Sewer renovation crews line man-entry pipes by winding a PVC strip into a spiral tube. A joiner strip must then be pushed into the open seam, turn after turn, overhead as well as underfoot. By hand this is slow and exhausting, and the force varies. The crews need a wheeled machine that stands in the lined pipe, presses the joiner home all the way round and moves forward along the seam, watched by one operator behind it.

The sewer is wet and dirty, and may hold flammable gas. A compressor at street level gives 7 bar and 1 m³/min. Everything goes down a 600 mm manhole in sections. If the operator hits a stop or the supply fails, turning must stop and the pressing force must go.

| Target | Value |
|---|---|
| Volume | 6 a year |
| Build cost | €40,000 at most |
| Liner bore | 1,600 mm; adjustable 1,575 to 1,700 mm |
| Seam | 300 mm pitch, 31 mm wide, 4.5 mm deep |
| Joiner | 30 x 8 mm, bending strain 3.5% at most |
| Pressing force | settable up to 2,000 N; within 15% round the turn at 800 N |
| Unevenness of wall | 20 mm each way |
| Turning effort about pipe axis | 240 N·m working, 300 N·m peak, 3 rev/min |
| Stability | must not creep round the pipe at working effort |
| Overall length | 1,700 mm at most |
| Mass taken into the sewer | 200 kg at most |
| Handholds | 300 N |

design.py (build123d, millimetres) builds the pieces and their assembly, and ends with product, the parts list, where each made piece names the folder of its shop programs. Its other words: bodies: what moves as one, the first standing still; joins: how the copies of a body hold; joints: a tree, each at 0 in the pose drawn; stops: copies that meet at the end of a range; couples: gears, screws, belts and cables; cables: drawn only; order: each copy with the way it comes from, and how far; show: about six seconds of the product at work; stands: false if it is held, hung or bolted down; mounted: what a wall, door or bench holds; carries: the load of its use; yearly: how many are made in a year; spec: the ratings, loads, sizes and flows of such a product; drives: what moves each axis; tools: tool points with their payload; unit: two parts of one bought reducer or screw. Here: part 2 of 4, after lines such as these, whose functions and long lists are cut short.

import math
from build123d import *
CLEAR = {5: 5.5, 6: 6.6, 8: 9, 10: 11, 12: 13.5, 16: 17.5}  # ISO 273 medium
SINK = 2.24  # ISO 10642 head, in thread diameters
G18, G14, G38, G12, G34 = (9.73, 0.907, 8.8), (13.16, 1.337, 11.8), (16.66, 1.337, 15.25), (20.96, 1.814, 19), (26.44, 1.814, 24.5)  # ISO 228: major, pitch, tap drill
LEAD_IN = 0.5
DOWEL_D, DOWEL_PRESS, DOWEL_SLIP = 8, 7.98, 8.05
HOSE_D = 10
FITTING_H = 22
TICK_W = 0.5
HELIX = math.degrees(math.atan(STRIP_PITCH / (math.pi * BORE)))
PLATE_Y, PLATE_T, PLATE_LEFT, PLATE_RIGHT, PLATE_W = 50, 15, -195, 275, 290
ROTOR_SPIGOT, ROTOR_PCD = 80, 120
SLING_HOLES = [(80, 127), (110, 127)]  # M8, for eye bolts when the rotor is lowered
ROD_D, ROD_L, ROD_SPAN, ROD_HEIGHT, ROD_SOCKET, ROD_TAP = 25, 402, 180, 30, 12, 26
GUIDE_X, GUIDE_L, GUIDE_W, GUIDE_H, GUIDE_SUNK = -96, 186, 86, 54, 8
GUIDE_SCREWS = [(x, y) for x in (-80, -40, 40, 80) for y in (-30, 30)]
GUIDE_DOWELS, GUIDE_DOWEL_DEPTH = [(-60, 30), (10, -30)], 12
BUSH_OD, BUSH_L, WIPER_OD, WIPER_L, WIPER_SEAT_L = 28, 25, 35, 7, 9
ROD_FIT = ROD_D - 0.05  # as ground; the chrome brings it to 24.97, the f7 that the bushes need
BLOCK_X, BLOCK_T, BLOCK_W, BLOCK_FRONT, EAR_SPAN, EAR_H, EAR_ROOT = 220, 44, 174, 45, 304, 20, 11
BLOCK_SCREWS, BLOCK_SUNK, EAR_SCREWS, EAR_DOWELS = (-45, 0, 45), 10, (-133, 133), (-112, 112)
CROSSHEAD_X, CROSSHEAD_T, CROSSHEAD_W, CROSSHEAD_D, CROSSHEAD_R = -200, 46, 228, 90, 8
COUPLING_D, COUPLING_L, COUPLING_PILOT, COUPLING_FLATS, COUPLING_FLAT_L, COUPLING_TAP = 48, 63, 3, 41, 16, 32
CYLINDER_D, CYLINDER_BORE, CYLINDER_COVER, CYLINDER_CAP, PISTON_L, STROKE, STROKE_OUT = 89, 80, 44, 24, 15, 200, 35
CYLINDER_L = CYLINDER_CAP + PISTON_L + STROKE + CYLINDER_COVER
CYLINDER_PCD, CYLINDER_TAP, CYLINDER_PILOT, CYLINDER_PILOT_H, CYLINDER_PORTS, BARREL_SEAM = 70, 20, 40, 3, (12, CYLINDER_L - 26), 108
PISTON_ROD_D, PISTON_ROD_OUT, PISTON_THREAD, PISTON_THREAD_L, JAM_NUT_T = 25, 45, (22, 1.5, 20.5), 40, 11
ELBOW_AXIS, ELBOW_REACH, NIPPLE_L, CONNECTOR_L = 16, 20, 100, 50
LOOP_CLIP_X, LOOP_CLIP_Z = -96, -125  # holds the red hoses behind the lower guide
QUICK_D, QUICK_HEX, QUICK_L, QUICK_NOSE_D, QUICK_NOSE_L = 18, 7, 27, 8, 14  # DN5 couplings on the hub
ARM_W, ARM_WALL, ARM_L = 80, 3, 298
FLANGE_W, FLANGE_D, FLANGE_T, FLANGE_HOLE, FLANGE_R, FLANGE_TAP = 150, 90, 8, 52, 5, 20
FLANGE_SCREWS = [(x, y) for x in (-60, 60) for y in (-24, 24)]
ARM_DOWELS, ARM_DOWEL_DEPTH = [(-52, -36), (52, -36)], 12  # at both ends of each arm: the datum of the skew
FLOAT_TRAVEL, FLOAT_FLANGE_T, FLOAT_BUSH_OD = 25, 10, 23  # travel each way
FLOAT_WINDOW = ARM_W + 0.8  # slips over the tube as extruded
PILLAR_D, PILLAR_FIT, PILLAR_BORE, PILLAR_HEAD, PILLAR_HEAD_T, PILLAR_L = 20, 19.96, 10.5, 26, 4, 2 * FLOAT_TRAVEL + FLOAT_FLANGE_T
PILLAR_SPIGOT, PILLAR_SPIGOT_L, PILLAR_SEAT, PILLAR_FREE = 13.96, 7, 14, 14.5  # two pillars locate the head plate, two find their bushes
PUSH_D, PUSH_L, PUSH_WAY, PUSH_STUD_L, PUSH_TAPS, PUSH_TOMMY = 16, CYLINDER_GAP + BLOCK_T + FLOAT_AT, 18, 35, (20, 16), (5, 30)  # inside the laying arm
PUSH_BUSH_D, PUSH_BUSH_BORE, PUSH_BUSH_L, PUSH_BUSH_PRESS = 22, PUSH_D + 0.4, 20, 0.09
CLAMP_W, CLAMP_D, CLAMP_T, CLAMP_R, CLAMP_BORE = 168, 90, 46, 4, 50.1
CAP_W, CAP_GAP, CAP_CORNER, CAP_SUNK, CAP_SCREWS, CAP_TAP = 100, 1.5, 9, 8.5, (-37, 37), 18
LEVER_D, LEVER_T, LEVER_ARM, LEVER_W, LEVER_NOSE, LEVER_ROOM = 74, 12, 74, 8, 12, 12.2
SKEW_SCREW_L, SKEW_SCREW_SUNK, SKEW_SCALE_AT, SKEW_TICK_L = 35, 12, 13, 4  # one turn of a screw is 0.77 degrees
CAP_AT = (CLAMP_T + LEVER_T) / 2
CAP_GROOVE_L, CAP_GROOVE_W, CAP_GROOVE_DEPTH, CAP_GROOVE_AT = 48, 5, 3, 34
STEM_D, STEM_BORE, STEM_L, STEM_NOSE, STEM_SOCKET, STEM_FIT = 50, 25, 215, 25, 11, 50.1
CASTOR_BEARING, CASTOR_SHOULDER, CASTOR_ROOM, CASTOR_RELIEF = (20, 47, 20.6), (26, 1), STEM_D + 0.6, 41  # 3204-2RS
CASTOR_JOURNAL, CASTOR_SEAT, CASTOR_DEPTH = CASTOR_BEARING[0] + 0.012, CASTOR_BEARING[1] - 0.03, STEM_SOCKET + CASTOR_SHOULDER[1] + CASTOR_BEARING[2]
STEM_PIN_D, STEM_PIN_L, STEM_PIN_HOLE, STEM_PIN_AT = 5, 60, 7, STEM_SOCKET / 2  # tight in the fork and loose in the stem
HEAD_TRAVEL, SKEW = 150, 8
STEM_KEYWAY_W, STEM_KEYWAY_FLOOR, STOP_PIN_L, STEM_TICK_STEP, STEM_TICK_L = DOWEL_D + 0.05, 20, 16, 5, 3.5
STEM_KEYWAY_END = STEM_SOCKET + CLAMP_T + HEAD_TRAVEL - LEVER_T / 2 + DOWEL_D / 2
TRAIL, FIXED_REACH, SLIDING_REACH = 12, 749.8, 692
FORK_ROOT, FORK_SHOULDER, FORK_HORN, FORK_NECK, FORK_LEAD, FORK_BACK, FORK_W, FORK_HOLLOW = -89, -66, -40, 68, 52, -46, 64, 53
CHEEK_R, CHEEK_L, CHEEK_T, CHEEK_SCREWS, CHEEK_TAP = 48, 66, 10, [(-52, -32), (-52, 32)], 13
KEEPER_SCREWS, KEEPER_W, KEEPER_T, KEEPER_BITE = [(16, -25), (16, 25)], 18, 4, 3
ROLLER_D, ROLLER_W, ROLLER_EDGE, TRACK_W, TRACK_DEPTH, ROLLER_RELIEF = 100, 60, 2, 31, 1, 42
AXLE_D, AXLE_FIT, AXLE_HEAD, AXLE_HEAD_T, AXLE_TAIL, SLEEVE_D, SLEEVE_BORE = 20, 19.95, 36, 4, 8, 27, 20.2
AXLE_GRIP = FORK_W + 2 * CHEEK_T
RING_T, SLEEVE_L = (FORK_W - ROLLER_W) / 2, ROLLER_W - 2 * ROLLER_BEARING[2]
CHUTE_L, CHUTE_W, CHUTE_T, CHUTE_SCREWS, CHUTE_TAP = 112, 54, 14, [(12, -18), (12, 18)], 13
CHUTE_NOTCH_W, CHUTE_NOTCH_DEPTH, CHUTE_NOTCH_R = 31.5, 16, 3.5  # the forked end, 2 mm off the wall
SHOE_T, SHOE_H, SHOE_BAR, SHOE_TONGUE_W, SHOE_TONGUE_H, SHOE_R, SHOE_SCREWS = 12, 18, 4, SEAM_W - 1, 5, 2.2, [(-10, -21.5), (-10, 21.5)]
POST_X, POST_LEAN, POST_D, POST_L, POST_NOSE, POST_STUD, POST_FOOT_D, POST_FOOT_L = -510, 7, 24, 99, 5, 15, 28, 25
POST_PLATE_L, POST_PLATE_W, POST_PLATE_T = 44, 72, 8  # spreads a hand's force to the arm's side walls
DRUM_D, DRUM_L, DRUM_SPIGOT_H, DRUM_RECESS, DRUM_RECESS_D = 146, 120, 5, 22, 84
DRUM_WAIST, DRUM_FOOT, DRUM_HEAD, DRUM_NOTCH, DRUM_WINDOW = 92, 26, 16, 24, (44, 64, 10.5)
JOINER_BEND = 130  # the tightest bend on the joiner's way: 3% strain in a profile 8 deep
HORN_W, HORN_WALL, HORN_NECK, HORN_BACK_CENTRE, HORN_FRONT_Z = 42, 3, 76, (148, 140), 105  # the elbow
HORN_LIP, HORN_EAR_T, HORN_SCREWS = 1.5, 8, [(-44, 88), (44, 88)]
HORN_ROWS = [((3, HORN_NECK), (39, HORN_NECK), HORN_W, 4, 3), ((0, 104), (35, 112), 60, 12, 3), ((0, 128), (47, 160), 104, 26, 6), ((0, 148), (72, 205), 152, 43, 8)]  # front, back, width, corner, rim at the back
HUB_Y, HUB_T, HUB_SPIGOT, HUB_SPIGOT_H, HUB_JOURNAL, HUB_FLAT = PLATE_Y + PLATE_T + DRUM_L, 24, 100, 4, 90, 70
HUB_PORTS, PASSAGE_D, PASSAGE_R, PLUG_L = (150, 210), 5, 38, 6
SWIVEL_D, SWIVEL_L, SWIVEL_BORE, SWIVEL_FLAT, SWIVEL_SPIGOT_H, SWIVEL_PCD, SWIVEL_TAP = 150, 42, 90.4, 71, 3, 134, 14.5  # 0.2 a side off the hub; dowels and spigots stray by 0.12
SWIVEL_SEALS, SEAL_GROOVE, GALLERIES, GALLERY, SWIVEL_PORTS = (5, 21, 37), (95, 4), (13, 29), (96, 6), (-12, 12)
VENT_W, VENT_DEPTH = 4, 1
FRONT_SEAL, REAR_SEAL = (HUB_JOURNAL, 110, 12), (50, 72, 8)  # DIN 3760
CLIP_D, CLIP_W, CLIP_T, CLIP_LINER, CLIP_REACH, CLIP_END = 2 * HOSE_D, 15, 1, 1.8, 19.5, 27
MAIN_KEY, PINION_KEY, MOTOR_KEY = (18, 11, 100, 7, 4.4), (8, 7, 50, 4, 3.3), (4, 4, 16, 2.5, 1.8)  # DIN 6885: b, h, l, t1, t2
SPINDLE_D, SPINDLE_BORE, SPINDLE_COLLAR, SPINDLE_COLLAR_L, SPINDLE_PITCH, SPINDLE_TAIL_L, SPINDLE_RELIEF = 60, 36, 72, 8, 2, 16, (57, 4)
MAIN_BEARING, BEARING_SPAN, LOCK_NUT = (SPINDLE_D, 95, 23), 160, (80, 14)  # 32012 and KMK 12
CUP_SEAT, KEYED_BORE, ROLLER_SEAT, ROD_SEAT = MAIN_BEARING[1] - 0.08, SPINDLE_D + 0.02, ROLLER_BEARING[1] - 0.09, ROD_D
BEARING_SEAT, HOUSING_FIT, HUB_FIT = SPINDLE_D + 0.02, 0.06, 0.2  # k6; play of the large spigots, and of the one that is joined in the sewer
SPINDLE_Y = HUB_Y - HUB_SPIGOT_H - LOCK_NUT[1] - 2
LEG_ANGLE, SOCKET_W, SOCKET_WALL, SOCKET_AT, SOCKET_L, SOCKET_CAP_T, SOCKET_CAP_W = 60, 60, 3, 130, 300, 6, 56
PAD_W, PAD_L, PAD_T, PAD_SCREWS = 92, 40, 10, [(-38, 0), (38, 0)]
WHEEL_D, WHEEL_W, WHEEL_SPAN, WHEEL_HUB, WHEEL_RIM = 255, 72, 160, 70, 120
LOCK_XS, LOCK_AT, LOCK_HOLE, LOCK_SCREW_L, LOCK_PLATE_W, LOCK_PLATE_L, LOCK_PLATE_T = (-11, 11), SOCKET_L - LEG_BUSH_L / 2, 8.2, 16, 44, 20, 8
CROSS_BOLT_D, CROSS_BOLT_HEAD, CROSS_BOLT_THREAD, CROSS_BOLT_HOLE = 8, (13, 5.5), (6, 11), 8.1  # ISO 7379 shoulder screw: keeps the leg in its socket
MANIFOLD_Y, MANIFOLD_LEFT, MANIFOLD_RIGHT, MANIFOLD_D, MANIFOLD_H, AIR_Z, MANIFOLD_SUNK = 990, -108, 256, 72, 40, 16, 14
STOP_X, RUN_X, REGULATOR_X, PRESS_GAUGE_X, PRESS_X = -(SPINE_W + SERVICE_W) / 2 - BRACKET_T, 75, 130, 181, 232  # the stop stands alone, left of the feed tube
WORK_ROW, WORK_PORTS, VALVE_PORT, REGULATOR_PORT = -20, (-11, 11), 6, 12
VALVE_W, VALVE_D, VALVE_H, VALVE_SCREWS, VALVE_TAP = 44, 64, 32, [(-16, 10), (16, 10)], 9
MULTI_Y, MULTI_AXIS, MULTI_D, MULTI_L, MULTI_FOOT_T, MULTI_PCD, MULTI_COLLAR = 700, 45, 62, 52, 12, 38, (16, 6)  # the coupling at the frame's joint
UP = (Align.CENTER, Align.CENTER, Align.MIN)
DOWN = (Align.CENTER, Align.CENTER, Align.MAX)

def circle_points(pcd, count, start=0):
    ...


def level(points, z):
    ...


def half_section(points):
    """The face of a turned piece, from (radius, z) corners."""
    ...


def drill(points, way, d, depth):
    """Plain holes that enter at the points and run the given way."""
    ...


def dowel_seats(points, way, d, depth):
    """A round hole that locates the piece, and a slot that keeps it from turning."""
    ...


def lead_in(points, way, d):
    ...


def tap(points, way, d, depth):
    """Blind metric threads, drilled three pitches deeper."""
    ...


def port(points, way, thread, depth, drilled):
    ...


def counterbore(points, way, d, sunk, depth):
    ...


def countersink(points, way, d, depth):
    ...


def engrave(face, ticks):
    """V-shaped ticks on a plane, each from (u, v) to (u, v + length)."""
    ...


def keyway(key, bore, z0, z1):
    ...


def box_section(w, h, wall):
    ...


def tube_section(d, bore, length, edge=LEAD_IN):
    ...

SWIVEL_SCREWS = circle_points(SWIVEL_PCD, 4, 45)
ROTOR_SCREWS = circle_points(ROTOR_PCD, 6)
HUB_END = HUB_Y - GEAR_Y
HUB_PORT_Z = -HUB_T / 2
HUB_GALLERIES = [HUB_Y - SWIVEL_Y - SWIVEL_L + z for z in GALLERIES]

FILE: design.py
def hub_profile():
    b, s, j = KEYED_BORE / 2, (HUB_SPIGOT - HUB_FIT) / 2, HUB_JOURNAL / 2
    return [(b + 1, HUB_END), (j - 1.5, HUB_END), (j, HUB_END + 3), (j, -HUB_T), (DRUM_D / 2, -HUB_T), (DRUM_D / 2, 0), (s, 0), (s, HUB_SPIGOT_H - LEAD_IN), (s - LEAD_IN, HUB_SPIGOT_H),
            (b + LEAD_IN, HUB_SPIGOT_H), (b, HUB_SPIGOT_H - LEAD_IN), (b, HUB_END + 1)]


def make_hub():
    with BuildPart() as hub:
        revolve(half_section(hub_profile()), Axis.Z)
        keyway(MAIN_KEY, SPINDLE_D, HUB_END, HUB_SPIGOT_H)
        drill(level(ROTOR_SCREWS, 0), (0, 0, -1), 10, HUB_T)
        for angle, gallery in zip(HUB_PORTS, HUB_GALLERIES):  # two air passages, from the journal to the rim
            out = Vector(1, 0, 0).rotate(Axis.Z, angle)
            with Locations(Plane(out * HUB_FLAT, x_dir=(0, 0, 1), z_dir=out)):
                Box(4 * HUB_T, DRUM_D, DRUM_D, align=UP, mode=Mode.SUBTRACT)
            port([out * HUB_FLAT + (0, 0, HUB_PORT_Z)], -out, G18, 8, 11)
            drill([out * HUB_FLAT + (0, 0, HUB_PORT_Z)], -out, PASSAGE_D - 1, HUB_FLAT - PASSAGE_R)
            drill([out * PASSAGE_R + (0, 0, HUB_SPIGOT_H)], (0, 0, -1), PASSAGE_D, HUB_SPIGOT_H - gallery + PASSAGE_D / 2)
            drill([out * PASSAGE_R + (0, 0, HUB_SPIGOT_H)], (0, 0, -1), 6, PLUG_L + 2)
            drill([out * HUB_JOURNAL / 2 + (0, 0, gallery)], -out, PASSAGE_D - 1, HUB_JOURNAL / 2 - PASSAGE_R)
    return hub.part


def swivel_profile():
    b, s = SWIVEL_BORE / 2, (FRONT_SEAL[1] - HOUSING_FIT) / 2
    return [(b, -SWIVEL_SPIGOT_H), (s - LEAD_IN, -SWIVEL_SPIGOT_H), (s, LEAD_IN - SWIVEL_SPIGOT_H), (s, 0), (SWIVEL_D / 2, 0), (SWIVEL_D / 2, SWIVEL_L - 1), (SWIVEL_D / 2 - 1, SWIVEL_L),
            (b + LEAD_IN, SWIVEL_L), (b, SWIVEL_L - LEAD_IN)]


def make_swivel_ring():
    with BuildPart() as ring:
        revolve(half_section(swivel_profile()), Axis.Z)
        for places, (d, width) in ((SWIVEL_SEALS, SEAL_GROOVE), (GALLERIES, GALLERY)):
            drill([(0, 0, z - width / 2) for z in places], (0, 0, 1), d, width)
        with Locations((0, SWIVEL_FLAT, 0)):
            Box(SWIVEL_D, SWIVEL_D, SWIVEL_L, align=(Align.CENTER, Align.MIN, Align.MIN), mode=Mode.SUBTRACT)
        mouths = [(x, SWIVEL_FLAT, z) for x, z in zip(SWIVEL_PORTS, GALLERIES)]
        port(mouths, (0, -1, 0), G18, 8, 11)
        drill(mouths, (0, -1, 0), PASSAGE_D, SWIVEL_FLAT - SWIVEL_BORE / 2 + PASSAGE_D)
        tap(level(SWIVEL_SCREWS, 0), (0, 0, 1), 6, SWIVEL_TAP)
        with Locations((0, 0, VENT_DEPTH)):  # lets air that passes the last O-ring out, instead of into the gear case
            Box(VENT_W, SWIVEL_D, SWIVEL_L, align=(Align.CENTER, Align.MAX, Align.MAX), mode=Mode.SUBTRACT)
    return ring.part


# ---------------------------------------------------------------- rotor frame
def drum_profile():
    s, top = (ROTOR_SPIGOT - 0.03) / 2, DRUM_L + DRUM_SPIGOT_H
    r, seat, neck = DRUM_D / 2, HUB_SPIGOT / 2, DRUM_L - DRUM_HEAD
    return [(0, DRUM_RECESS), (DRUM_RECESS_D / 2, DRUM_RECESS), (DRUM_RECESS_D / 2, HUB_SPIGOT_H + 1), (seat, HUB_SPIGOT_H + 1), (seat, LEAD_IN), (seat + LEAD_IN, 0), (r, 0), (r, DRUM_FOOT),
            (DRUM_WAIST / 2, DRUM_FOOT), (DRUM_WAIST / 2, neck), (r, neck), (r, DRUM_L), (s, DRUM_L), (s, top - LEAD_IN), (s - LEAD_IN, top), (0, top)]


DRUM_SCREWS = [p for p in circle_points(ROTOR_PCD, 6, 30) if abs(p[0]) > 1]


def drum_slot(length=DRUM_D):
    with BuildSketch() as slot:
        with Locations((0, (length - DRUM_WINDOW[1]) / 2)):
            RectangleRounded(DRUM_WINDOW[0], length, DRUM_WINDOW[2])
    return slot.sketch


def drum_notches():
    with BuildSketch() as notches:
        with PolarLocations((ROTOR_PCD + DRUM_NOTCH) / 2, len(ROTOR_SCREWS)):
            SlotCenterToCenter(DRUM_NOTCH, DRUM_NOTCH)
        with Locations((0, ROTOR_SCREWS[1][1])):  # the two beside the horn run into one
            RectangleRounded(ROTOR_PCD / 2 + DRUM_NOTCH / 2, DRUM_NOTCH + 8, DRUM_WINDOW[2], align=(Align.CENTER, Align.MIN))
    return notches.sketch


def make_drum():
    """A spool: the whole rotor is hung on the hub's studs, and a ring spanner reaches their nuts in the waist."""
    with BuildPart() as drum:
        revolve(half_section(drum_profile()), Axis.Z)
        extrude(Pos(0, 0, DRUM_FOOT) * drum_slot(), amount=DRUM_L, mode=Mode.SUBTRACT)
        extrude(drum_slot(DRUM_WINDOW[1]), amount=DRUM_FOOT, mode=Mode.SUBTRACT)
        extrude(Pos(0, 0, DRUM_L) * drum_notches(), amount=-DRUM_HEAD, mode=Mode.SUBTRACT)
        drill(level(ROTOR_SCREWS, 0), (0, 0, 1), CLEAR[10], DRUM_FOOT)
        drill(level(DRUM_SCREWS, DRUM_L), (0, 0, -1), 10, DRUM_HEAD)
    return drum.part


def horn_elbow(wall):
    """The side view of the bend, between two arcs, from the spindle's mouth to the neck."""
    with BuildSketch(Plane.YZ) as side:
        with Locations((HORN_WALL + JOINER_BEND, HORN_FRONT_Z)):
            Circle(JOINER_BEND + wall)
        with Locations(HORN_BACK_CENTRE):
            Circle(JOINER_BEND - wall, mode=Mode.SUBTRACT)
        with Locations((0, HORN_NECK)):
            Rectangle(SPINDLE_Y - 1 - PLATE_Y - PLATE_T, JOINER_BEND, align=(Align.MIN, Align.MAX), mode=Mode.INTERSECT)
    return side.sketch


def horn_section(front, back, width, corner, rim, inside, lip=0):
    across = Vector(0, *back) - Vector(0, *front)
    wall, rim = HORN_WALL * inside - lip, rim * inside - lip
    with BuildSketch(Plane((0, *front), x_dir=(1, 0, 0), z_dir=Vector(1, 0, 0).cross(across))) as section:
        with Locations((0, wall)):
            RectangleRounded(width - 2 * wall, across.length - wall - rim, corner - wall, align=(Align.CENTER, Align.MIN))
    return section.sketch


def make_joiner_horn():
    """Turns the joiner from the spindle's bore outward; its mouth leans forward and lets the loop fan toward the laying head."""
    with BuildPart() as horn:
        extrude(horn_elbow(HORN_WALL), amount=HORN_W / 2, both=True)
        loft([horn_section(*row, inside=False) for row in HORN_ROWS])
        extrude(horn_section(*HORN_ROWS[-1], inside=False, lip=HORN_LIP), amount=-HORN_WALL)
        with BuildSketch(Plane.XZ):
            with Locations((0, HORN_SCREWS[0][1])):
                SlotCenterToCenter(2 * HORN_SCREWS[1][0], 20)
        extrude(amount=-HORN_EAR_T)
        extrude(horn_elbow(0), amount=HORN_W / 2 - HORN_WALL, both=True, mode=Mode.SUBTRACT)
        loft([horn_section(*row, inside=True) for row in HORN_ROWS], mode=Mode.SUBTRACT)
        split(bisect_by=Plane.XZ, keep=Keep.BOTTOM)  # flat on the rotor plate
        drill([(x, 0, z) for x, z in HORN_SCREWS], (0, 1, 0), CLEAR[6], HORN_EAR_T)
    return horn.part


GUIDE_SEATS = [(GUIDE_X, side * ROD_SPAN / 2) for side in (1, -1)]
PLATE_M8 = [(a + x, b + y) for a, b in GUIDE_SEATS for x, y in GUIDE_SCREWS]
PLATE_M10 = [(BLOCK_X + BLOCK_T / 2, y) for y in BLOCK_SCREWS + EAR_SCREWS]
PLATE_M6 = HORN_SCREWS + [(LOOP_CLIP_X + CLIP_REACH, LOOP_CLIP_Z)]
# Only the upper guide is dowelled; the lower one finds its place on the rods before it is tightened.
PLATE_DOWELS = [(a + x, b + y) for a, b in GUIDE_SEATS[:1] for x, y in GUIDE_DOWELS] + [(BLOCK_X + BLOCK_T / 2, y) for y in EAR_DOWELS]


def make_rotor_plate():
    with BuildPart() as plate:
        with BuildSketch():
            with Locations(((PLATE_LEFT + PLATE_RIGHT) / 2, 0)):
                RectangleRounded(PLATE_RIGHT - PLATE_LEFT, PLATE_W, FLANGE_R)
            Circle(ROTOR_SPIGOT / 2, mode=Mode.SUBTRACT)
        extrude(amount=PLATE_T)
        countersink(level(DRUM_SCREWS, PLATE_T), (0, 0, -1), 10, PLATE_T)
        for points, d in ((PLATE_M8 + SLING_HOLES, 8), (PLATE_M10, 10), (PLATE_M6, 6), (PLATE_DOWELS, DOWEL_PRESS)):
            drill(level(points, 0), (0, 0, 1), d, PLATE_T)
        lead_in([(0, 0, 0)], (0, 0, 1), ROTOR_SPIGOT)
    return plate.part


def make_guide_housing():
    with BuildPart() as housing:
        Box(GUIDE_L, GUIDE_W, GUIDE_H, align=UP)
        drill([(GUIDE_L / 2, 0, ROD_HEIGHT)], (-1, 0, 0), BUSH_OD, GUIDE_L)  # one bore, so that both bushes lie in line
        for side in (-1, 1):
            drill([(side * GUIDE_L / 2, 0, ROD_HEIGHT)], (-side, 0, 0), WIPER_OD, WIPER_SEAT_L)
            lead_in([(side * GUIDE_L / 2, 0, ROD_HEIGHT)], (-side, 0, 0), WIPER_OD)
        counterbore(level(GUIDE_SCREWS, GUIDE_H), (0, 0, -1), 8, GUIDE_SUNK, GUIDE_H)
        dowel_seats(level(GUIDE_DOWELS, 0), (0, 0, 1), DOWEL_D, GUIDE_DOWEL_DEPTH)
    return housing.part


def make_guide_rod():
    with BuildPart() as rod:
        revolve(half_section(tube_section(ROD_FIT, 0, ROD_L, 1.5)), Axis.Z)
        tap([(0, 0, 0)], (0, 0, 1), 12, ROD_TAP)
    return rod.part


PUSH_POINTS = circle_points(CYLINDER_PCD, 4, 45)


def end_block_outline():
    with BuildSketch() as outline:
        with Locations((0, -PLATE_Y)):
            Rectangle(BLOCK_W, PLATE_Y + BLOCK_FRONT, align=(Align.CENTER, Align.MIN))
            Rectangle(EAR_SPAN, EAR_H, align=(Align.CENTER, Align.MIN))
        fillet([v for v in outline.vertices() if abs(v.X) < BLOCK_W / 2 + 1 and abs(v.Y + PLATE_Y - EAR_H) < 1], EAR_ROOT)
        fillet(outline.vertices().group_by(Axis.Y)[-1], CLAMP_R)
    return outline.sketch


def make_end_block():
    with BuildPart() as block:
        extrude(end_block_outline(), amount=BLOCK_T)
        drill(level(PUSH_POINTS, 0), (0, 0, 1), PUSH_WAY, BLOCK_T)
        drill(level(PUSH_POINTS, BLOCK_T), (0, 0, -1), PUSH_BUSH_D, PUSH_BUSH_L)
        lead_in(level(PUSH_POINTS, BLOCK_T), (0, 0, -1), PUSH_BUSH_D)
        tap(level(FLANGE_SCREWS, BLOCK_T), (0, 0, -1), 10, FLANGE_TAP)
        drill(level(ARM_DOWELS, BLOCK_T), (0, 0, -1), DOWEL_PRESS, ARM_DOWEL_DEPTH)
        counterbore([(x, BLOCK_FRONT, BLOCK_T / 2) for x in BLOCK_SCREWS], (0, -1, 0), 10, BLOCK_SUNK, PLATE_Y + BLOCK_FRONT)
        drill([(x, -PLATE_Y, BLOCK_T / 2) for x in EAR_SCREWS], (0, 1, 0), CLEAR[10], EAR_H)
        dowel_seats([(x, -PLATE_Y, BLOCK_T / 2) for x in EAR_DOWELS], (0, 1, 0), DOWEL_D, EAR_H)
    return block.part


ROD_POINTS = [(side * ROD_SPAN / 2, PLATE_Y - ROD_HEIGHT) for side in (1, -1)]


def crosshead_outline():
    with BuildSketch() as outline:
        RectangleRounded(CROSSHEAD_W, CROSSHEAD_D, CROSSHEAD_R)
    return outline.sketch


def make_crosshead():
    with BuildPart() as crosshead:
        extrude(crosshead_outline(), amount=CROSSHEAD_T)
        drill(level(ROD_POINTS, 0), (0, 0, 1), ROD_SEAT, ROD_SOCKET)
        lead_in(level(ROD_POINTS, 0), (0, 0, 1), ROD_SEAT)
        drill(level(ROD_POINTS, 0), (0, 0, 1), CLEAR[12], CROSSHEAD_T)
        drill([(0, 0, 0)], (0, 0, 1), COUPLING_D + 0.5, COUPLING_PILOT)  # room for the coupling to find the piston rod's line
        drill([(0, 0, 0)], (0, 0, 1), CLEAR[16], CROSSHEAD_T)
        tap(level(FLANGE_SCREWS, CROSSHEAD_T), (0, 0, -1), 10, FLANGE_TAP)
        drill(level(ARM_DOWELS, CROSSHEAD_T), (0, 0, -1), DOWEL_PRESS, ARM_DOWEL_DEPTH)
    return crosshead.part


def make_rod_coupling():
    with BuildPart() as coupling:
        revolve(half_section(tube_section(COUPLING_D, 16, COUPLING_L, 1)), Axis.Z)
        port([(0, 0, COUPLING_L)], (0, 0, -1), PISTON_THREAD, COUPLING_TAP, COUPLING_TAP + 4)
        with Locations(*[(0, side * (COUPLING_FLATS + COUPLING_D) / 2, COUPLING_L) for side in (-1, 1)]):
            Box(COUPLING_D, COUPLING_D, COUPLING_FLAT_L, align=DOWN, mode=Mode.SUBTRACT)
    return coupling.part


# ---------------------------------------------------------------- arms and heads
def make_arm_tube():
    with BuildPart() as tube:
        extrude(box_section(ARM_W, ARM_W, ARM_WALL), amount=ARM_L - 2 * FLANGE_T)
    return tube.part


def flange_window():
    """Passes the stem and the four push rods."""
    with BuildSketch() as window:
        Circle(FLANGE_HOLE / 2)
        for angle in (45, -45):
            SlotCenterToCenter(CYLINDER_PCD, PUSH_WAY, rotation=angle)
    return window.sketch


def flange_outline():
    with BuildSketch() as outline:
        RectangleRounded(FLANGE_W, FLANGE_D, FLANGE_R)
    return outline.sketch


def make_arm_flange():
    with BuildPart() as flange:
        extrude(flange_outline(), amount=FLANGE_T)
        extrude(flange_window(), amount=FLANGE_T, dir=(0, 0, 1), mode=Mode.SUBTRACT)
        drill(level(FLANGE_SCREWS, 0), (0, 0, 1), CLEAR[10], FLANGE_T)
        drill(level(ARM_DOWELS, 0), (0, 0, 1), DOWEL_SLIP, FLANGE_T)
    return flange.part


PILLAR_SEATS, PILLAR_HOLES = FLANGE_SCREWS[::3], FLANGE_SCREWS[1:3]


def make_head_plate():
    """Joins the push rods to the pillars and the laying head's clamp."""
    with BuildPart() as plate:
        extrude(flange_outline(), amount=FLANGE_T)
        for points, d in (([(0, 0)], FLANGE_HOLE), (PILLAR_SEATS, PILLAR_SEAT), (PILLAR_HOLES, PILLAR_FREE), (ARM_DOWELS, DOWEL_SLIP)):
            drill(level(points, 0), (0, 0, 1), d, FLANGE_T)
        countersink(level(PUSH_POINTS, FLANGE_T), (0, 0, -1), 6, FLANGE_T)
    return plate.part


def float_window():
    """Two sides locate the flange on the tube; the weld bridges the play at the other two."""
    with BuildSketch() as window:
        with Locations((ARM_W / 2, ARM_W / 2)):
            RectangleRounded(FLOAT_WINDOW, FLOAT_WINDOW, ARM_WALL + 1, align=(Align.MAX, Align.MAX))
    return window.sketch


def make_float_flange():
    """Lies round the end of the laying arm, and guides the four pillars."""
    with BuildPart() as flange:
        with BuildSketch():
            RectangleRounded(FLANGE_W + 2 * ARM_WALL, FLANGE_D + 2 * ARM_WALL, FLANGE_R)
        extrude(amount=FLOAT_FLANGE_T)
        extrude(float_window(), amount=FLOAT_FLANGE_T, mode=Mode.SUBTRACT)
        drill(level(FLANGE_SCREWS, 0), (0, 0, 1), FLOAT_BUSH_OD, FLOAT_FLANGE_T)
    return flange.part


def pillar_profile():
    r, head, end, s = PILLAR_FIT / 2, PILLAR_HEAD / 2, PILLAR_HEAD_T + PILLAR_L, PILLAR_SPIGOT / 2
    tip = end + PILLAR_SPIGOT_L
    return [(PILLAR_BORE / 2, 0), (head - LEAD_IN, 0), (head, LEAD_IN), (head, PILLAR_HEAD_T), (r, PILLAR_HEAD_T), (r, end - LEAD_IN), (r - LEAD_IN, end),
            (s, end), (s, tip - LEAD_IN), (s - LEAD_IN, tip), (PILLAR_BORE / 2, tip)]


def make_float_pillar():
    with BuildPart() as pillar:
        revolve(half_section(pillar_profile()), Axis.Z)  # the head is the float's outer stop
    return pillar.part


def make_push_rod():
    """Four carry the cylinder's body, through the end block and the laying arm, on the head plate."""
    with BuildPart() as rod:
        revolve(half_section(tube_section(PUSH_D, 0, PUSH_L)), Axis.Z)
        tap([(0, 0, 0)], (0, 0, 1), 10, PUSH_TAPS[0])
        tap([(0, 0, PUSH_L)], (0, 0, -1), 6, PUSH_TAPS[1])
        drill([(PUSH_D / 2, 0, PUSH_L - PUSH_TOMMY[1])], (-1, 0, 0), PUSH_TOMMY[0], PUSH_D)  # for a tommy bar
    return rod.part


def push_bush_profile():
    return tube_section(PUSH_BUSH_D + PUSH_BUSH_PRESS, PUSH_BUSH_BORE, PUSH_BUSH_L)


def make_push_bush():
    with BuildPart() as bush:
        revolve(half_section(push_bush_profile()), Axis.Z)
    return bush.part


def make_post_plate():
    with BuildPart() as plate:
        with BuildSketch():
            RectangleRounded(POST_PLATE_L, POST_PLATE_W, FLANGE_R)
        extrude(amount=POST_PLATE_T)
    return plate.part


def make_post_foot():
    with BuildPart() as foot:
        with Locations((0, 0, POST_FOOT_L)):
            Cylinder(POST_FOOT_D / 2, 2 * POST_FOOT_L, align=DOWN)
        split(bisect_by=Plane((0, 0, 0), z_dir=(math.sin(math.radians(POST_LEAN)), 0, math.cos(math.radians(POST_LEAN)))))
        tap([(0, 0, POST_FOOT_L)], (0, 0, -1), 10, POST_STUD + 2.5)
    return foot.part


def post_profile():
    return [(0, -POST_STUD), (4, -POST_STUD), (5, 1 - POST_STUD), (5, -3), (3.9, -3), (3.9, 0), (POST_D / 2, 0), (POST_D / 2, POST_L - POST_NOSE), (POST_D / 2 - POST_NOSE / 2, POST_L), (0, POST_L)]


def make_guide_post():
    """The grip by which the sliding arm is guided when it is set by hand."""
    with BuildPart() as post:
        revolve(half_section(post_profile()), Axis.Z)  # M10 stud
    return post.part


def clamp_block_outline():
    with BuildSketch() as outline:
        RectangleRounded(CLAMP_W, CLAMP_D, CLAMP_R)
        RectangleRounded(CAP_W + 2, 2 * CLAMP_D, CAP_CORNER, align=(Align.CENTER, Align.MIN), mode=Mode.SUBTRACT)
        Circle(CLAMP_BORE / 2, mode=Mode.SUBTRACT)
    return outline.sketch


def lever_room():
    """The pocket in block and cap; its flanks stop the skew lever."""
    root, length = LEVER_NOSE / 2 / math.cos(math.radians(SKEW)), CLAMP_W / 2 + LEVER_NOSE
    mouth = root + length * math.tan(math.radians(SKEW))
    with BuildSketch() as room:
        Circle(LEVER_D / 2 + 0.5)
        Polygon((0, -root), (length, -mouth), (length, mouth), (0, root), align=None)
        fillet(room.vertices().group_by(Axis.X)[-1], FLANGE_R + 1)
    return room.sketch


SKEW_SCALE = Plane((CLAMP_W / 2, 0, SKEW_SCALE_AT), x_dir=(0, 1, 0), z_dir=(1, 0, 0))
SKEW_TICKS = [(CLAMP_W / 2 * math.tan(math.radians(angle)), start, length)  # each degree, and an index at the liner's helix
              for angle, start, length in [(k, 0, SKEW_TICK_L * (1 if k % 5 else 1.5)) for k in range(-SKEW, SKEW + 1)] + [(HELIX, SKEW_TICK_L + 1, 2 * SKEW_TICK_L)]]


def make_clamp_block():
    with BuildPart() as block:
        extrude(clamp_block_outline(), amount=CLAMP_T)
        extrude(lever_room(), amount=LEVER_ROOM, dir=(0, 0, 1), mode=Mode.SUBTRACT)
        tap(level(FLANGE_SCREWS, 0), (0, 0, 1), 10, FLANGE_TAP)
        drill(level(ARM_DOWELS, 0), (0, 0, 1), DOWEL_PRESS, ARM_DOWEL_DEPTH)
        tap([(x, 0, CAP_AT) for x in CAP_SCREWS], (0, -1, 0), 8, CAP_TAP)
        for side in (-1, 1):
            for d, depth in ((CLEAR[6], SKEW_SCREW_SUNK), (6, CLAMP_D / 2)):
                drill([(LEVER_ARM, side * CLAMP_D / 2, LEVER_T / 2)], (0, -side, 0), d, depth)
        engrave(SKEW_SCALE, SKEW_TICKS)
    return block.part


def make_skew_lever():
    """Keyed to the stem and held between two screws, it keeps the skew while the reach is set; its point reads the scale."""
    with BuildPart() as lever:
        with BuildSketch():
            Circle(LEVER_D / 2)
            Polygon((0, -LEVER_W / 2), (LEVER_ARM, -LEVER_W / 2), (CLAMP_W / 2, -TICK_W), (CLAMP_W / 2, TICK_W), (LEVER_ARM, LEVER_W / 2), (0, LEVER_W / 2), align=None)
            with Locations((LEVER_ARM, 0)):
                Circle(LEVER_NOSE / 2)
            Circle(STEM_FIT / 2, mode=Mode.SUBTRACT)
        extrude(amount=LEVER_T)
        drill([(-LEVER_D / 2, 0, LEVER_T / 2)], (1, 0, 0), DOWEL_PRESS, LEVER_D / 2)
    return lever.part


def clamp_cap_outline():
    with BuildSketch() as outline:
        with Locations((0, CAP_GAP)):
            Rectangle(CAP_W, CLAMP_D / 2 - CAP_GAP, align=(Align.CENTER, Align.MIN))
        fillet(outline.vertices().group_by(Axis.Y)[0], CAP_CORNER - 1)
        fillet(outline.vertices().group_by(Axis.Y)[-1], CLAMP_R)
        Circle(STEM_D / 2 + 0.02, mode=Mode.SUBTRACT)
    return outline.sketch


def cap_groove():
    with BuildSketch(Plane((0, CLAMP_D / 2, CAP_GROOVE_AT), x_dir=(1, 0, 0), z_dir=(0, 1, 0))) as groove:
        SlotOverall(CAP_GROOVE_L, CAP_GROOVE_W)
    return groove.sketch


def make_clamp_cap():
    with BuildPart() as cap:
        extrude(clamp_cap_outline(), amount=CLAMP_T)
        extrude(lever_room(), amount=LEVER_ROOM, dir=(0, 0, 1), mode=Mode.SUBTRACT)
        counterbore([(x, CLAMP_D / 2, CAP_AT) for x in CAP_SCREWS], (0, -1, 0), 8, CAP_SUNK, CLAMP_D / 2)
        extrude(cap_groove(), amount=-CAP_GROOVE_DEPTH, mode=Mode.SUBTRACT)
    return cap.part


STEM_SCALE = Plane((0, STEM_KEYWAY_FLOOR, 0), x_dir=(0, 0, 1), z_dir=(0, 1, 0))

STEM_TICKS = [(STEM_SOCKET + reach, -STEM_TICK_L / 2, STEM_TICK_L * (0.5 if reach % 10 else 1)) for reach in range(0, HEAD_TRAVEL + 1, STEM_TICK_STEP)]  # read at the clamp's face


def stem_keyway():
    """Open toward the fork; its far end stops the head from falling out."""
    with BuildSketch(STEM_SCALE) as keyway_floor:
        with Locations((STEM_KEYWAY_END, 0)):
            SlotOverall(STEM_KEYWAY_END + STEM_KEYWAY_W, STEM_KEYWAY_W, align=(Align.MAX, Align.CENTER))
    return keyway_floor.sketch


def stem_profile():
    j, (shoulder, step), r = CASTOR_JOURNAL / 2, CASTOR_SHOULDER, STEM_D / 2
    tip = -step - CASTOR_BEARING[2]
    return [(0, tip), (j - 1, tip), (j, tip + 1), (j, -step), (shoulder / 2, -step), (shoulder / 2, 0), (r, 0), (r, STEM_L), (0, STEM_L)]


def make_stem():
    """The fork swivels on its journal, as far as the pin's play in the cross hole allows."""
    with BuildPart() as stem:
        revolve(half_section(stem_profile()), Axis.Z)
        drill([(0, 0, STEM_L)], (0, 0, -1), STEM_BORE, STEM_L - STEM_NOSE)
        extrude(stem_keyway(), amount=STEM_D / 2, mode=Mode.SUBTRACT)
        engrave(STEM_SCALE, STEM_TICKS)
        drill([(STEM_D / 2, 0, STEM_PIN_AT)], (-1, 0, 0), STEM_PIN_HOLE, STEM_D)
    return stem.part


def fork_outline():
    with BuildSketch() as outline:
        Polygon((FORK_ROOT, TRAIL - FORK_NECK / 2), (FORK_SHOULDER, FORK_BACK), (FORK_HORN, FORK_BACK), (FORK_HORN, FORK_LEAD), (FORK_SHOULDER, FORK_LEAD), (FORK_ROOT, TRAIL + FORK_NECK / 2), align=None)
        Circle(FORK_HOLLOW, mode=Mode.SUBTRACT)
    return outline.sketch


FORK_PIN = (FORK_ROOT + STEM_SOCKET - STEM_PIN_AT, TRAIL)
FORK_CHUTE_SCREWS = [(FORK_SHOULDER + x, FORK_LEAD, z) for x, z in CHUTE_SCREWS]


def make_fork_base():
    with BuildPart() as base:
        extrude(fork_outline(), amount=FORK_W / 2, both=True)
        for d, depth in ((CASTOR_ROOM, CASTOR_DEPTH - CASTOR_BEARING[2]), (CASTOR_SEAT, CASTOR_DEPTH), (CASTOR_RELIEF, FORK_HORN - FORK_ROOT)):
            drill([(FORK_ROOT, TRAIL, 0)], (1, 0, 0), d, depth)
        lead_in([(FORK_ROOT, TRAIL, 0)], (1, 0, 0), CASTOR_ROOM)
        lead_in([(FORK_ROOT + CASTOR_DEPTH - CASTOR_BEARING[2], TRAIL, 0)], (1, 0, 0), CASTOR_SEAT)
        drill([(*FORK_PIN, FORK_W / 2)], (0, 0, -1), STEM_PIN_D, FORK_W)
        for side in (-1, 1):
            tap(level(CHEEK_SCREWS, side * FORK_W / 2), (0, 0, -side), 8, CHEEK_TAP)
        tap(FORK_CHUTE_SCREWS, (0, -1, 0), 5, CHUTE_TAP)
    return base.part


def cheek_outline():
    with BuildSketch() as outline:
        Circle(CHEEK_R)
        Rectangle(CHEEK_L, 2 * CHEEK_R, align=(Align.MAX, Align.CENTER))
        fillet(outline.vertices().group_by(Axis.X)[0], CLAMP_R)
    return outline.sketch


def make_cheek(keeper=False):
    with BuildPart() as cheek:
        extrude(cheek_outline(), amount=CHEEK_T)
        drill([(0, 0, 0)], (0, 0, 1), AXLE_D, CHEEK_T)
        lead_in([(0, 0, CHEEK_T)], (0, 0, -1), AXLE_D)
        countersink(level(CHEEK_SCREWS, CHEEK_T), (0, 0, -1), 8, CHEEK_T)
        if keeper:
            drill(level(KEEPER_SCREWS, 0), (0, 0, 1), 6, CHEEK_T)
    return cheek.part


def make_keeper_cheek():
    return make_cheek(keeper=True)


def make_keeper():
    with BuildPart() as keeper:
        with BuildSketch():
            with Locations((KEEPER_SCREWS[0][0], 0)):
                SlotCenterToCenter(2 * KEEPER_SCREWS[1][1], KEEPER_W, rotation=90)
        extrude(amount=KEEPER_T)
        drill(level(KEEPER_SCREWS, 0), (0, 0, 1), CLEAR[6], KEEPER_T)
    return keeper.part


def roller_profile():
    r, w, g, seat, step = ROLLER_D / 2, ROLLER_W / 2, TRACK_W / 2, ROLLER_SEAT / 2, SLEEVE_L / 2
    top = [(r - TRACK_DEPTH, g), (r, g), (r, w - ROLLER_EDGE), (r - ROLLER_EDGE, w), (seat + LEAD_IN, w), (seat, w - LEAD_IN), (seat, step), (ROLLER_RELIEF / 2, step)]
    return [(a, -z) for a, z in reversed(top)] + top


def make_roller():
    with BuildPart() as roller:
        revolve(half_section(roller_profile()), Axis.Z)  # the track follows the joiner's back, 30 wide and 1 proud when home
    return roller.part


def roller_axle_profile():
    r, end = AXLE_FIT / 2, AXLE_GRIP + AXLE_TAIL
    return [(0, -AXLE_HEAD_T), (AXLE_HEAD / 2 - 1, -AXLE_HEAD_T), (AXLE_HEAD / 2, 1 - AXLE_HEAD_T), (AXLE_HEAD / 2, 0), (r, 0), (r, end - 1), (r - 1, end), (0, end)]


KEEPER_SLOT = KEEPER_T + 1


def make_roller_axle():
    with BuildPart() as axle:
        revolve(half_section(roller_axle_profile()), Axis.Z)
        with Locations((AXLE_D / 2 - KEEPER_BITE - 0.1, 0, AXLE_GRIP + KEEPER_T / 2)):
            Box(AXLE_D, AXLE_D, KEEPER_SLOT, align=(Align.MIN, Align.CENTER, Align.CENTER), mode=Mode.SUBTRACT)
    return axle.part


def make_roller_sleeve():
    with BuildPart() as sleeve:
        revolve(half_section(tube_section(SLEEVE_D, SLEEVE_BORE, SLEEVE_L)), Axis.Z)
    return sleeve.part


def make_roller_ring():
    with BuildPart() as ring:
        revolve(half_section(tube_section(SLEEVE_D, SLEEVE_BORE, RING_T, 0)), Axis.Z)
    return ring.part


def chute_notch():
    with BuildSketch(Plane.XY.offset(CHUTE_T)) as notch:
        with Locations((CHUTE_L, 0)):
            RectangleRounded(2 * CHUTE_NOTCH_DEPTH, CHUTE_NOTCH_W, CHUTE_NOTCH_R)
    return notch.sketch


CHUTE_SHOE_SCREWS = [(CHUTE_L + x, y) for x, y in SHOE_SCREWS]


def make_joiner_guide():
    """Covers the laying roller's leading side; its forked end straddles the loose joiner and carries the seam shoe."""
    with BuildPart() as guide:
        Box(CHUTE_L, CHUTE_W, CHUTE_T, align=(Align.MIN, Align.CENTER, Align.MIN))
        extrude(chute_notch(), amount=-CHUTE_T, mode=Mode.SUBTRACT)
        countersink(level(CHUTE_SCREWS, CHUTE_T), (0, 0, -1), 5, CHUTE_T)
        drill(level(CHUTE_SHOE_SCREWS, 0), (0, 0, 1), 5, CHUTE_T)
    return guide.part


def shoe_outline():
    with BuildSketch() as outline:
        Rectangle(SHOE_H, CHUTE_W, align=(Align.MAX, Align.CENTER))
        Rectangle(SHOE_TONGUE_H, SHOE_TONGUE_W, align=(Align.MIN, Align.CENTER))
        with Locations((-SHOE_BAR, 0)):
            Rectangle(SHOE_H, CHUTE_NOTCH_W, align=(Align.MAX, Align.CENTER), mode=Mode.SUBTRACT)
        fillet([v for v in outline.vertices() if v.X < SHOE_TONGUE_H / 2], SHOE_R)
    return outline.sketch


def make_seam_shoe():
    """Its tongue runs 3 mm deep in the open seam, ahead of the swivel, and steers the laying roller; the joiner comes in over its bar."""
    with BuildPart() as shoe:
        extrude(shoe_outline(), amount=SHOE_T, dir=(0, 0, 1))
        drill(level(SHOE_SCREWS, 0), (0, 0, 1), CLEAR[5], SHOE_T)
    return shoe.part


# ---------------------------------------------------------------- air controls
VALVE_STATIONS = (PRESS_X, REGULATOR_X, STOP_X, RUN_X)
WORK_XS = [x + dx for x in (PRESS_X, RUN_X) for dx in WORK_PORTS]
VALVE_HOLES = [(x, 0) for x in (PRESS_X, REGULATOR_X - REGULATOR_PORT, REGULATOR_X + REGULATOR_PORT, STOP_X, RUN_X)] + [(x, WORK_ROW) for x in (*WORK_XS, STOP_X)]
VALVE_FIXINGS = [(x + a, b) for x in VALVE_STATIONS for a, b in VALVE_SCREWS]
MANIFOLD_SCREWS = [(x, WORK_ROW) for x, _ in PAD_SCREWS]
GALLERY_DEPTHS = (REGULATOR_X - REGULATOR_PORT - MANIFOLD_LEFT + 3, MANIFOLD_RIGHT - REGULATOR_X - REGULATOR_PORT + 3)  # air behind the stop valve, pressing air
WORK_DEPTH = MANIFOLD_D / 2 + WORK_ROW + 3


def make_manifold():
    with BuildPart() as manifold:
        with Locations((MANIFOLD_LEFT, 0, 0)):
            Box(MANIFOLD_RIGHT - MANIFOLD_LEFT, MANIFOLD_D, MANIFOLD_H, align=(Align.MIN, Align.CENTER, Align.MIN))
        port([(MANIFOLD_LEFT, 0, AIR_Z)], (1, 0, 0), G12, 14, GALLERY_DEPTHS[0])
        with Locations(Plane((MANIFOLD_LEFT + GALLERY_DEPTHS[0], 0, AIR_Z), z_dir=(1, 0, 0))):
            Cone(G12[2] / 2, 0, 0.3 * G12[2], align=UP, mode=Mode.SUBTRACT)  # the drill's point
        port([(MANIFOLD_RIGHT, 0, AIR_Z)], (-1, 0, 0), G14, 14, GALLERY_DEPTHS[1])
        port([(STOP_X, -MANIFOLD_D / 2, AIR_Z)], (0, 1, 0), G12, 14, WORK_DEPTH)  # the inlet, under the stop valve
        port([(x, -MANIFOLD_D / 2, AIR_Z) for x in WORK_XS], (0, 1, 0), G14, 10, WORK_DEPTH)
        port([(0, -MANIFOLD_D / 2, AIR_Z)], (0, 1, 0), G14, 10, MANIFOLD_D / 2)  # to the brake
        port([(PRESS_GAUGE_X, 0, MANIFOLD_H)], (0, 0, -1), G14, 14, MANIFOLD_H - AIR_Z)
        drill(level(VALVE_HOLES, MANIFOLD_H), (0, 0, -1), VALVE_PORT, MANIFOLD_H - AIR_Z)
        tap(level(VALVE_FIXINGS, MANIFOLD_H), (0, 0, -1), 5, VALVE_TAP + 1)
        counterbore(level(MANIFOLD_SCREWS, MANIFOLD_H), (0, 0, -1), 8, MANIFOLD_SUNK, MANIFOLD_H)
    return manifold.part


# ---------------------------------------------------------------- bought parts
def hexagon(across, z):
    with BuildSketch(Plane.XY.offset(z)) as sketch:
        RegularPolygon(across / 2, 6, major_radius=False)
    return sketch.sketch


def make_cap_screw(d, length):
    head = {5: 8.5, 6: 10, 8: 13, 10: 16, 12: 18, 16: 24}[d] / 2
    with BuildPart() as screw:
        revolve(half_section([(0, -length), (d / 2 - 0.6, -length), (d / 2, 0.6 - length), (d / 2, 0), (head, 0), (head, 0.9 * d), (head - 0.09 * d, d), (0, d)]), Axis.Z)
        extrude(hexagon(round(0.82 * d), d), amount=-0.55 * d, mode=Mode.SUBTRACT)
    return screw.part


def make_sunk_screw(d, length):
    with BuildPart() as screw:
        revolve(half_section([(0, -length), (0.4 * d, -length), (d / 2, 0.1 * d - length), (d / 2, -(SINK - 1) * d / 2), (SINK * d / 2, 0), (0, 0)]), Axis.Z)
        extrude(hexagon(round(0.62 * d), 0), amount=-0.44 * d, mode=Mode.SUBTRACT)
    return screw.part


def make_shoulder_screw():
    """Its shoulder seats on the nut, so that it doesn't squeeze the socket."""
    r, (head, height), (d, length) = (CROSS_BOLT_D - 0.02) / 2, CROSS_BOLT_HEAD, CROSS_BOLT_THREAD
    tip = -SOCKET_W - length
    with BuildPart() as screw:
        revolve(half_section([(0, tip), (d / 2 - 0.6, tip), (d / 2, tip + 0.6), (d / 2, -SOCKET_W), (r, -SOCKET_W), (r, 0), (head / 2, 0), (head / 2, height - 0.6), (head / 2 - 0.6, height), (0, height)]), Axis.Z)
        extrude(hexagon(4, height), amount=-3.3, mode=Mode.SUBTRACT)
    return screw.part


def make_plug(d, length):
    with BuildPart() as plug:
        revolve(half_section([(0, -length), (d / 2 - 0.6, -length), (d / 2, 0.6 - length), (d / 2, 0), (0, 0)]), Axis.Z)
        extrude(hexagon(round(d / 2), 0), amount=-0.39 * length, mode=Mode.SUBTRACT)
    return plug.part


def make_nut(d, across, height, collar=0):
    with BuildPart() as nut:
        extrude(hexagon(across, 0), amount=height)
        corner, cut = across / math.sqrt(3) + 0.01, height / 10
        revolve(half_section([(0, 0), (across / 2, 0), (corner, cut), (corner, height - cut), (across / 2, height), (0, height)]), Axis.Z, mode=Mode.INTERSECT)
        if collar:
            with Locations((0, 0, height)):
                Cone(0.47 * across, 0.4 * across, collar, align=UP)
        drill([(0, 0, 0)], (0, 0, 1), d, height + collar)
    return nut.part


def make_flange_nut():
    with BuildPart() as nut:
        add(make_nut(10, 15, 10))
        revolve(half_section([(5, 0), (10.9, 0), (10.9, 1.5), (7.5, 3), (5, 3)]), Axis.Z)
    return nut.part


def make_lock_screw():
    """The brass tip lies on z = 0."""
    with BuildPart() as screw:
        revolve(half_section([(0, 0), (1.9, 0), (1.9, 1.9), (3.3, 1.9), (4, 2.6), (4, LOCK_SCREW_L), (0, LOCK_SCREW_L)]), Axis.Z)
        extrude(hexagon(4, LOCK_SCREW_L), amount=-5, mode=Mode.SUBTRACT)
    return screw.part


def make_grease_nipple():
    with BuildPart() as nipple:
        revolve(half_section([(0, -5.5), (2.4, -5.5), (3, -4.9), (3, 3), (2.45, 4.4), (2.45, 5.8), (3.25, 6.8), (3.25, 7.9), (1.6, 10.5), (0, 10.5)]), Axis.Z)
        extrude(hexagon(7, 0), amount=3)
        drill([(0, 0, -5.5)], (0, 0, 1), 2.5, 8.5)
    return nipple.part


CLIP_AXIS, CLIP_LEGS = CLIP_D / 2 + CLIP_LINER + CLIP_T, 2 * CLIP_T


def make_clip_band():
    with BuildPart() as band:
        with BuildSketch(Plane.XZ):
            Rectangle(CLIP_END, CLIP_LEGS, align=(Align.MIN, Align.MIN))  # both legs, screwed shut
            with Locations((0, CLIP_AXIS)):
                Circle(CLIP_AXIS)
                Circle(CLIP_AXIS - CLIP_T, mode=Mode.SUBTRACT)
        extrude(amount=CLIP_W / 2, both=True)
        fillet(band.edges().filter_by(Axis.Z).group_by(Axis.X)[-1], 0.4 * CLIP_W)
        drill([(CLIP_REACH, 0, 0)], (0, 0, 1), 6.4, CLIP_LEGS)
    return band.part


def make_clip_liner():
    with BuildPart() as liner:
        with BuildSketch(Plane.XZ):
            with Locations((0, CLIP_AXIS)):
                Circle(CLIP_AXIS - CLIP_T)
                Circle(CLIP_D / 2, mode=Mode.SUBTRACT)
        extrude(amount=CLIP_W / 2 + 1.2, both=True)
    return liner.part


def make_ring(d, bore, height, edge=0):
    """Washers, bushes, dowels and spring pins."""
    with BuildPart() as ring:
        revolve(half_section(tube_section(d, bore, height, edge)), Axis.Z)
    return ring.part


def make_key(key):
    with BuildPart() as body:
        with BuildSketch():
            SlotOverall(key[2], key[0])
        extrude(amount=key[1])
    return body.part


def make_o_ring():
    with BuildPart() as ring:
        Torus(HUB_JOURNAL / 2 + 1.5, 1.5)
    return ring.part


def make_lip_seal(d, outside, width):
    """The air side lies on z = 0."""
    r, h = d / 2, (outside + 0.2 - d) / 2  # oversize, for its press fit
    shape = [(0.93, 0), (1, 0.1), (1, 0.9), (0.93, 1), (0.76, 1), (0.72, 0.95), (0.72, 0.28), (0.36, 0.28), (0.36, 0.95), (0.23, 0.95), (0, 0.72), (0.2, 0.28), (0, 0.1), (0, 0.04), (0.22, 0)]
    with BuildPart() as seal:
        revolve(half_section([(r + a * h, b * width) for a, b in shape]), Axis.Z)
    return seal.part


RACE_ANGLE, ROLLER_LEAN, RACE_APEX, CUP_W, TAPER_ROLLERS, TAPER_ROLLER_AT, TAPER_ROLLER_L = 16, 14.6, -140, 17.5, 24, 156, 15


def make_bearing_cup():
    slope, r = math.tan(math.radians(RACE_ANGLE)), MAIN_BEARING[1] / 2
    with BuildPart() as cup:
        revolve(half_section([(0.04 - RACE_APEX * slope, 0), (r - 1, 0), (r, 1), (r, CUP_W), (0.04 + (CUP_W - RACE_APEX) * slope, CUP_W)]), Axis.Z)
    return cup.part


def make_bearing_cone():
    half, width, b = math.radians(RACE_ANGLE - ROLLER_LEAN), MAIN_BEARING[2], SPINDLE_D / 2
    low, high = [(z - RACE_APEX) * math.tan(math.radians(ROLLER_LEAN) - half) + 0.3 for z in (0, width - 3)]
    with BuildPart() as cone:
        revolve(half_section([(b, 0), (low, 0), (high, width - 3), (high + 2.5, width - 3), (high + 2.5, width), (b + 1, width), (b, width - 1)]), Axis.Z)
        with Locations(*[Rot(0, 0, 360 * k / TAPER_ROLLERS) * Pos(0, 0, RACE_APEX) * Rot(0, ROLLER_LEAN, 0) * Pos(0, 0, TAPER_ROLLER_AT) for k in range(TAPER_ROLLERS)]):
            Cone((TAPER_ROLLER_AT - TAPER_ROLLER_L / 2) * math.tan(half), (TAPER_ROLLER_AT + TAPER_ROLLER_L / 2) * math.tan(half), TAPER_ROLLER_L)
    return cone.part


def make_spindle_nut():
    d, height = LOCK_NUT
    with BuildPart() as nut:
        revolve(half_section([(SPINDLE_D / 2, 0), (d / 2 - 4, 0), (d / 2, 2.5), (d / 2, height), (SPINDLE_D / 2, height)]), Axis.Z)
        with PolarLocations(d / 2, 4, 45):
            Box(6, 7, height, align=UP, mode=Mode.SUBTRACT)  # for a hook spanner
    return nut.part


def make_wheel_rim():
    r, w, h = WHEEL_RIM / 2, WHEEL_W / 2 - 10, WHEEL_HUB / 2 - 1
    top = [(r, w), (r + 8, w), (r + 8, w + 2.5), (r - 3, w + 2.5), (r - 5, 3), (25, 3), (24, h), (14.05, h), (14.05, h - 12), (18, h - 12)]
    with BuildPart() as rim:
        revolve(half_section([(a, -z) for a, z in reversed(top)] + top), Axis.Z)
        with BuildSketch():
            with PolarLocations(41, 4, 45):
                RegularPolygon(6, 6)
        extrude(amount=9, both=True)  # bolts that join the two halves
        with Locations((r - 11, 0, 0)):
            Cylinder(4, w, align=UP)  # valve
    return rim.part


def make_wheel_bearings():
    h = WHEEL_HUB / 2
    top = [(16, h - 13.1), (14, h - 13.1), (14, h), (AXLE_D / 2, h)]
    with BuildPart() as bearings:  # inner rings and the spacer between them
        revolve(half_section([(a, -z) for a, z in reversed(top)] + top), Axis.Z)
    return bearings.part


def make_tyre():
    r, w, bead = WHEEL_W / 2, WHEEL_W / 2 - 10, WHEEL_RIM / 2
    crown = WHEEL_D / 2 - r
    with BuildPart() as tyre:
        with BuildSketch(Plane.XZ):
            with BuildLine():
                ThreePointArc((crown, -r), (crown + r, 0), (crown, r))
                ThreePointArc((crown, r), ((crown + bead + 9) / 2, r - 2.2), (bead + 9, w))
                Polyline((bead + 9, w), (bead, w), (bead, -w), (bead + 9, -w))
                ThreePointArc((bead + 9, -w), ((crown + bead + 9) / 2, 2.2 - r), (crown, -r))
            make_face()
            with Locations(*[Pos(crown, 0) * Rot(0, 0, a) * Pos(r, 0) for a in (-54, -33, -12, 12, 33, 54)]):
                Rectangle(5, 2.5, mode=Mode.SUBTRACT)  # tread grooves
            with Locations((crown, 0)):
                Circle(r - 8, mode=Mode.SUBTRACT)
        revolve(axis=Axis.Z)
    return tyre.part


PORT_FLAT = 42


def make_cylinder_body():
    r, cap, c, end = CYLINDER_D / 2, CYLINDER_CAP, CYLINDER_COVER, CYLINDER_L
    seam = [(r - 1.5, BARREL_SEAM - 1), (r - 2, BARREL_SEAM - 1), (r - 2, BARREL_SEAM + 1), (r - 1.5, BARREL_SEAM + 1)]
    with BuildPart() as body:
        revolve(half_section([(0, 0), (r - 1, 0), (r, 1), (r, cap - 1), (r - 1.5, cap), *seam, (r - 1.5, end - c), (r, end - c + 1),
                              (r, end - 1), (r - 1, end), (CYLINDER_PILOT / 2, end), (CYLINDER_PILOT / 2, end + CYLINDER_PILOT_H), (PISTON_ROD_D / 2 + 0.05, end + CYLINDER_PILOT_H),
                              (PISTON_ROD_D / 2 + 0.05, end - c), (CYLINDER_BORE / 2, end - c), (CYLINDER_BORE / 2, cap), (0, cap)]), Axis.Z)
        with Locations(*[(PORT_FLAT, 0, z) for z in CYLINDER_PORTS]):
            Box(10, 30, 24, align=(Align.MIN, Align.CENTER, Align.CENTER), mode=Mode.SUBTRACT)
        port([(PORT_FLAT, 0, z) for z in CYLINDER_PORTS], (-1, 0, 0), G38, 10, 18)
        drill([(28, 0, CYLINDER_PORTS[0])], (0, 0, 1), 6, CYLINDER_PORTS[1] - CYLINDER_PORTS[0])
        drill(level(PUSH_POINTS, 0), (0, 0, 1), 10, CYLINDER_TAP)
    return body.part


def make_cylinder_rod():
    back, tip, r, t = CYLINDER_CAP, CYLINDER_L + PISTON_ROD_OUT, PISTON_ROD_D / 2, PISTON_THREAD[0] / 2
    with BuildPart() as rod:
        revolve(half_section([(0, back), (CYLINDER_BORE / 2 - 0.05, back), (CYLINDER_BORE / 2 - 0.05, back + PISTON_L), (r, back + PISTON_L), (r, tip - PISTON_THREAD_L), (t, tip - PISTON_THREAD_L), (t, tip - 1), (t - 1, tip), (0, tip)]), Axis.Z)
    return rod.part


def make_speed_elbow():
    with BuildPart() as elbow:
        Cylinder(G38[0] / 2, 8, align=DOWN)
        extrude(hexagon(22, 0), amount=6)
        Cylinder(9, ELBOW_AXIS + 11, align=UP)
        Cylinder(5, ELBOW_AXIS + 19, align=UP)  # throttle needle
        with Locations(Plane((0, 0, ELBOW_AXIS), z_dir=(1, 0, 0))):
            Cylinder(8.8, ELBOW_REACH, align=UP)
        drill([(0, 0, -8)], (0, 0, 1), 6, ELBOW_AXIS + 8)
        port([(ELBOW_REACH, 0, ELBOW_AXIS)], (-1, 0, 0), (G14[0], G14[1], 6), 10, ELBOW_REACH)
    return elbow.part


def make_quick_half(socket, on_hub):
    """One half of a self-sealing coupling, with a thread for the hub or a push-in end for the hose behind z = 0; its valve is left out."""
    back = 6.5 if on_hub else FITTING_H - QUICK_HEX
    with BuildPart() as half:
        Cylinder(G18[0] / 2 if on_hub else 8.2, back, align=DOWN)
        extrude(hexagon(17, 0), amount=QUICK_HEX)
        if socket:
            Cylinder(QUICK_D / 2 - 1, QUICK_HEX + QUICK_L, align=UP)
            with Locations((0, 0, QUICK_HEX + QUICK_L)):
                Cylinder(QUICK_D / 2, QUICK_NOSE_L, align=DOWN)  # release sleeve
            drill([(0, 0, QUICK_HEX + QUICK_L)], (0, 0, -1), QUICK_NOSE_D, QUICK_NOSE_L)
        else:
            Cylinder(QUICK_NOSE_D / 2, QUICK_HEX + QUICK_NOSE_L, align=UP)
        drill([(0, 0, -back)], (0, 0, 1), 5, back + QUICK_HEX + QUICK_L)
        if not on_hub:
            drill([(0, 0, -back)], (0, 0, 1), HOSE_D + 0.2, 16)
    return half.part


MULTI_PORTS, MULTI_FACE = circle_points(MULTI_PCD, 5, 18), MULTI_L - PAD_L / 2


def multi_ports(z, sense, length):
    """Five push-in ports on an end face, with their passages."""
    with Locations(*[Plane(p, z_dir=(0, 0, sense)) for p in level(MULTI_PORTS, z)]):
        Cylinder(MULTI_COLLAR[0] / 2, MULTI_COLLAR[1], align=UP)
    for d, depth in ((HOSE_D + 0.2, 16), (6, length + MULTI_COLLAR[1])):
        drill(level(MULTI_PORTS, z + sense * MULTI_COLLAR[1]), (0, 0, -sense), d, depth)
